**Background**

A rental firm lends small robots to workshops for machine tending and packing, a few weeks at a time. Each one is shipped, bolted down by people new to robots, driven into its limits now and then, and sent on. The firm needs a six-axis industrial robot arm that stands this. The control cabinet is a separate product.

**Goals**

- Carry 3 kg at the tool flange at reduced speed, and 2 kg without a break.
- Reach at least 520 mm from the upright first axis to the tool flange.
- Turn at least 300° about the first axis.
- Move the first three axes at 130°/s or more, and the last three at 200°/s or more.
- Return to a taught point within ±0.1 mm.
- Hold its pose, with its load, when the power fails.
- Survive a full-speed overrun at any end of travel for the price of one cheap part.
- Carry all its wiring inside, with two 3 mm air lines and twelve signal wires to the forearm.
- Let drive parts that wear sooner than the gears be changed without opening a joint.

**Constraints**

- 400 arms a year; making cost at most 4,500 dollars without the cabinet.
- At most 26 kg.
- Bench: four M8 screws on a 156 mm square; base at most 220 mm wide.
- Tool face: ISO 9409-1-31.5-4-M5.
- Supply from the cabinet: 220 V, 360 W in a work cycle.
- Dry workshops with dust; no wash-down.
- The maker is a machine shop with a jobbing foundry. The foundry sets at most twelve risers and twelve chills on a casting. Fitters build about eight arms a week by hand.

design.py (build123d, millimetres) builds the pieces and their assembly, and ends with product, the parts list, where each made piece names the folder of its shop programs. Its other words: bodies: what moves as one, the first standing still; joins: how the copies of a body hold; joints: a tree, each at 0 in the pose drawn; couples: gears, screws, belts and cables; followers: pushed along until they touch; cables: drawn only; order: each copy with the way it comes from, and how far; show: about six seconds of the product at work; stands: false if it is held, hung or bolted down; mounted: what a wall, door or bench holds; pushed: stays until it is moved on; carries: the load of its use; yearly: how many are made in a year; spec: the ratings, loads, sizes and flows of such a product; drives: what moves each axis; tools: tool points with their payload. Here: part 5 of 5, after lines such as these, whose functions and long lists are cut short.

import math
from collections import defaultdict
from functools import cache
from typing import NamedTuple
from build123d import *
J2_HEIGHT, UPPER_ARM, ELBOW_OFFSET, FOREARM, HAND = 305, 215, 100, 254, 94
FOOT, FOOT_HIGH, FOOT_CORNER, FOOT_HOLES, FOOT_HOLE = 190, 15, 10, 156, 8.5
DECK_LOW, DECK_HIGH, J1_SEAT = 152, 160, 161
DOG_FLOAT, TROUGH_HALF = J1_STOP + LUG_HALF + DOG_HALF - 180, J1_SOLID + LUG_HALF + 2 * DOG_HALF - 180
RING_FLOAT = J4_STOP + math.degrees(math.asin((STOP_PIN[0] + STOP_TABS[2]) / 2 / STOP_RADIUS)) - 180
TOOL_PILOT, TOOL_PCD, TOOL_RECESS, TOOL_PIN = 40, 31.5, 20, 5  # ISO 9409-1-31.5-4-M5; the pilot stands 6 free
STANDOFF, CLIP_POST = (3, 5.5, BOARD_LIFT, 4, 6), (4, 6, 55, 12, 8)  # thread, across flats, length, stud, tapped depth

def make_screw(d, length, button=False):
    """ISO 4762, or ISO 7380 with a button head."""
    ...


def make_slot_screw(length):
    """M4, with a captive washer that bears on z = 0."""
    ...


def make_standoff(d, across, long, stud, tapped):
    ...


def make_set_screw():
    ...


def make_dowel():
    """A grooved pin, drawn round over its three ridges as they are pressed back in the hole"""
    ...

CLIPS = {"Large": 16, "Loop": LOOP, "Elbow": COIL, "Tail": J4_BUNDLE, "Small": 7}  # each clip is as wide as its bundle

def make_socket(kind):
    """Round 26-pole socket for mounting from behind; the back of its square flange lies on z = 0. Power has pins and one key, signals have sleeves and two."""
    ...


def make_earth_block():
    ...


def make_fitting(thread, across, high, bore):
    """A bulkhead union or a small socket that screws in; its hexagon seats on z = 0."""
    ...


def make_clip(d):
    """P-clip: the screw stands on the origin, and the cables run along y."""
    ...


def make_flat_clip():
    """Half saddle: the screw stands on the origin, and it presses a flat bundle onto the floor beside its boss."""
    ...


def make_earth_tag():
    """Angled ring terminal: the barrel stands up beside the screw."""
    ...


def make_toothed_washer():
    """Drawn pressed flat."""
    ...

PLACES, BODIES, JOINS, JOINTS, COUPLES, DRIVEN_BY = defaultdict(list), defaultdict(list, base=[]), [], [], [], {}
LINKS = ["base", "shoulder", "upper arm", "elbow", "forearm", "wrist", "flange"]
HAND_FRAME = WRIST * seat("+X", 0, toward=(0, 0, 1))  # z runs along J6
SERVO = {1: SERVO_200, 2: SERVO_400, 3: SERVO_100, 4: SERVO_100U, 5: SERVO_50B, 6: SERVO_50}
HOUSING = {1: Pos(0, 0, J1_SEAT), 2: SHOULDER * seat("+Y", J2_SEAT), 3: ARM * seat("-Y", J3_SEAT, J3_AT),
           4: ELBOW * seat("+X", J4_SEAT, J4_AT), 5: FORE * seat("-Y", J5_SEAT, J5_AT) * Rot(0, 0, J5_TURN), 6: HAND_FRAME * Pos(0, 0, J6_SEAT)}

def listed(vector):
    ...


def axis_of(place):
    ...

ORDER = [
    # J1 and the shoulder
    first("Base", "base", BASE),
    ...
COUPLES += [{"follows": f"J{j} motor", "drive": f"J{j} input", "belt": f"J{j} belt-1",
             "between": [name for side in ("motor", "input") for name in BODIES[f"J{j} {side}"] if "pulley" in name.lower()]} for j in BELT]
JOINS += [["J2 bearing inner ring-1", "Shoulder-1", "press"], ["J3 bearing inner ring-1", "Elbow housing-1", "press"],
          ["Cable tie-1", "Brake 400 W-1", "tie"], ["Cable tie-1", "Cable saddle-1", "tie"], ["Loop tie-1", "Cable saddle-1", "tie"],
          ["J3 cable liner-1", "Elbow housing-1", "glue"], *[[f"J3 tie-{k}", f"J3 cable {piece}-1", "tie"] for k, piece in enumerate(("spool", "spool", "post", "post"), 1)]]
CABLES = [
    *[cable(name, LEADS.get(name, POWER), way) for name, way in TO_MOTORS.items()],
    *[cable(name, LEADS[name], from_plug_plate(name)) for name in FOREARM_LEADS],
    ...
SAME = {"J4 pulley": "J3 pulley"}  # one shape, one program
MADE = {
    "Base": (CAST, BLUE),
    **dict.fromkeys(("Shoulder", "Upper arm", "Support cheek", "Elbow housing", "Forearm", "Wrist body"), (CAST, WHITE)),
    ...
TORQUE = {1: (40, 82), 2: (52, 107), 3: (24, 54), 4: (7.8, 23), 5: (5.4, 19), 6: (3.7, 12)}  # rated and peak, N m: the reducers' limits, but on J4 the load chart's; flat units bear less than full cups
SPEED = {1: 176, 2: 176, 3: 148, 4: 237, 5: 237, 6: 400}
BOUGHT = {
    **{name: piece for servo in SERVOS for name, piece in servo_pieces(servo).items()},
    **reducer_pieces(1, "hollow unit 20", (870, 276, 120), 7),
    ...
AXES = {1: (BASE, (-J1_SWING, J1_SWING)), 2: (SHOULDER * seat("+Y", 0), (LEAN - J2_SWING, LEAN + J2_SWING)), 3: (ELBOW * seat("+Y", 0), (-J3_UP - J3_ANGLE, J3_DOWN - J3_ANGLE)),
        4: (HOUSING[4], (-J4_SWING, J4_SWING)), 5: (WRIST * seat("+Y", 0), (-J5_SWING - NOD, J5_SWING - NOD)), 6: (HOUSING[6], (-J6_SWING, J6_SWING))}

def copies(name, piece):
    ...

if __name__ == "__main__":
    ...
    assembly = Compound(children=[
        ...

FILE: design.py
        *copies("Standoff", make_standoff(*STANDOFF)),  # Standoff
        *copies("Clip post", make_standoff(*CLIP_POST)),  # Clip post
        *copies("Dowel", make_dowel()),  # Dowel
        *copies("Set screw", make_set_screw()),  # Set screw
        *copies("Power socket", make_socket("Power")),  # Power socket
        *copies("Signal socket", make_socket("Signal")),  # Signal socket
        *copies("User socket", make_fitting(12, 15, 12, 9)),  # User socket
        *copies("Air union", make_fitting(8, 10, 9, 3)),  # Air union
        *copies("Earth tag", make_earth_tag()),  # Earth tag
        *copies("Earth block", make_earth_block()),  # Earth block
        *copies("Toothed washer", make_toothed_washer()),  # Toothed washer
        *copies("Large clip", make_clip(CLIPS["Large"])),  # Large clip
        *copies("Loop clip", make_clip(CLIPS["Loop"])),  # Loop clip
        *copies("Arm clip", make_flat_clip()),  # Arm clip
        *copies("Elbow clip", make_clip(CLIPS["Elbow"])),  # Elbow clip
        *copies("Tail clip", make_clip(CLIPS["Tail"])),  # Tail clip
        *copies("Small clip", make_clip(CLIPS["Small"])),  # Small clip
        *copies("Screw M3x6", make_screw(3, 6)),  # Screw M3x6
        *copies("Screw M3x8", make_screw(3, 8)),  # Screw M3x8
        *copies("Screw M3x10", make_screw(3, 10)),  # Screw M3x10
        *copies("Screw M3x12", make_screw(3, 12)),  # Screw M3x12
        *copies("Screw M3x16", make_screw(3, 16)),  # Screw M3x16
        *copies("Screw M3x20", make_screw(3, 20)),  # Screw M3x20
        *copies("Screw M4x6", make_screw(4, 6)),  # Screw M4x6
        *copies("Screw M4x8", make_screw(4, 8)),  # Screw M4x8
        *copies("Screw M4x10", make_screw(4, 10)),  # Screw M4x10
        *copies("Screw M4x12", make_screw(4, 12)),  # Screw M4x12
        *copies("Screw M4x14", make_screw(4, 14)),  # Screw M4x14
        *copies("Screw M5x10", make_screw(5, 10)),  # Screw M5x10
        *copies("Screw M5x18", make_screw(5, 18)),  # Screw M5x18
        *copies("Screw M5x20", make_screw(5, 20)),  # Screw M5x20
        *copies("Screw M6x20", make_screw(6, 20)),  # Screw M6x20
        *copies("Bright screw M3x8", make_screw(3, 8)),  # Bright screw M3x8
        *copies("Button screw M3x6", make_screw(3, 6, button=True)),  # Button screw M3x6
        *copies("Button screw M4x6", make_screw(4, 6, button=True)),  # Button screw M4x6
        *copies("Cover screw M3x10", make_screw(3, 10)),  # Cover screw M3x10
        *copies("Cover screw M3x20", make_screw(3, 20)),  # Cover screw M3x20
        *copies("Slot screw M4x12", make_slot_screw(12)),  # Slot screw M4x12
    ])

product = {
    "name": "Six-axis industrial robot arm, 3 kg",
    "yearly": 400,
    "pieces": {**{name: {"folder": SAME.get(name, name).lower().replace(" ", "_"), "material": material, "finish": finish} for name, (material, finish) in MADE.items()}, **BOUGHT},
    "bodies": dict(BODIES),
    "joins": JOINS,
    # Each range is that axis's own. The controller also keeps the links off one another: with J2 far back, the elbow's tail would meet the rear box.
    "joints": [{"name": f"J{j}", "type": "hinge", "on": LINKS[j - 1], "moves": LINKS[j], "at": listed(place.position), "axis": listed(axis_of(place)), "range": list(swing)}
               for j, (place, swing) in AXES.items()] + JOINTS + [
        {"name": "J1 dog", "type": "hinge", "on": "base", "moves": "J1 dog", "at": [0, 0, DECK_HIGH], "axis": [0, 0, 1], "range": [-DOG_FLOAT, DOG_FLOAT]},
        {"name": "J4 ring", "type": "hinge", "on": "elbow", "moves": "J4 ring", "at": listed(PLACES["Stop ring"][0].position), "axis": listed(axis_of(HOUSING[4])), "range": listed([-RING_FLOAT, RING_FLOAT])}],
    "followers": [{"joint": "J1 dog", "between": ["Stop dog-1", "Shoulder-1"], "pushed": True}, {"joint": "J4 ring", "between": ["Stop ring-1", "Dowel-1"], "pushed": True}],
    "couples": COUPLES,  # the reducers' teeth are not drawn; the J6 flexspline and its output ring are one piece
    # At rated torque the motors give 0.57, 0.74, 0.29, 0.19, 0.10 and 0.11 N m, of 0.64, 1.27, 0.32, 0.32, 0.16 and 0.16; at top speed they turn 2930 to 3330 rpm.
    # The sealed units of J3 and J4 each lose 0.09 N m of that.
    "drives": [{"joint": f"J{j}", "by": DRIVEN_BY[j], "rated": rated, "peak": peak, "speed": SPEED[j], "brake": SERVO[j].braked} for j, (rated, peak) in TORQUE.items()],
    "tools": [{"on": "Tool flange-1", "at": listed((HAND_FRAME * Pos(0, 0, HAND)).position), "payload_kg": 3}],
    # Supply: the cabinet takes 220 V, 360 W, and holds the six drives, their overload guards, the brake supply and the stop circuit.
    # Stop: either channel of the emergency stop opens the drives' contactor and the brake relays, so J2, J3 and J5 are braked.
    #   J1, J4 and J6 have no brake: their windings are shorted, and a load that hangs off J4 or J6 sinks slowly.
    # Rails, all from the cabinet:
    #   motor phases, 220 V, by the power socket (10 A a pin). Rated and peak: J1 1.6 and 4.8 A, J2 2.6 and 7.8 A, J3 and J4 1.1 and 3.3 A, J5 and J6 0.9 and 2.7 A
    #   brakes, 24 V, by the power socket: J2 0.35 A, J3 and J5 0.25 A, each on its relay and on two cores of its motor's power lead
    #   encoders, 5 V 0.6 A, by the signal socket and the trunk (5 V, 0 V, six screened pairs) to the battery board; its 3.6 V cell keeps their turn counters, 0.2 mA, behind 100 ohms and a diode
    #   user signals, 24 V 0.5 A, by the signal socket and the user lead to the M12 socket on the forearm
    # Drive n feeds motor n by the lead "Jn power" (three phases and earth, which bonds that link), and reads its encoder by the lead
    # "Jn encoder" (5 V, 0 V, data pair, the cell's core, screen) from plug n of the board. Two air tubes run to the forearm.
    # Power socket: 18 phases and 6 brake cores on its 24 pins. One earth pin feeds the earth block, where the six earth cores end; the other earths the base.
    # Signal socket: 14 contacts for the trunk, 12 for the user lead. Its shell, the board's screen track and the signal coupler's shell carry the screens through.
    # The seven leads to the forearm are parted at the plug plate, and the base's sockets come off inward, so the J4 and J1 belts slip off over the harness.
    # A lead's plugs are drawn as part of the motor, coupler or board that they go into
    "cables": CABLES,
    "order": ORDER,
    "show": [
        {"move": {"J1": -85, "J2": 54, "J3": 1, "J5": 13}, "seconds": 1},
        {"move": {"J2": 74, "J3": 6, "J5": -12, "J6": 90}, "seconds": 0.6},
        {"move": {"J2": 30, "J3": -35, "J5": 60}, "seconds": 0.8},
        {"move": {"J1": 90, "J4": 90, "J5": -20, "J6": -90}, "seconds": 1.7},
        {"move": {"J2": 74, "J3": 6, "J4": 0, "J5": -12}, "seconds": 1},
        {"move": {"J1": 0, "J2": 0, "J3": 0, "J5": 0, "J6": 0}, "seconds": 1.2}],
    "carries": [{"on": ["Tool flange-1"], "newtons": 30}],
    "spec": {"volts": 220, "watts": 360,  # drawn by the cabinet in a work cycle; the motors' ratings add up to 900 W
             "grams": 23000,
             "mates": [["Tool flange-1", f"PCD {TOOL_PCD}"], ["Base-1", f"holes {FOOT_HOLES}"]]},
    "stands": False,
    "mounted": ["Base-1"],
}
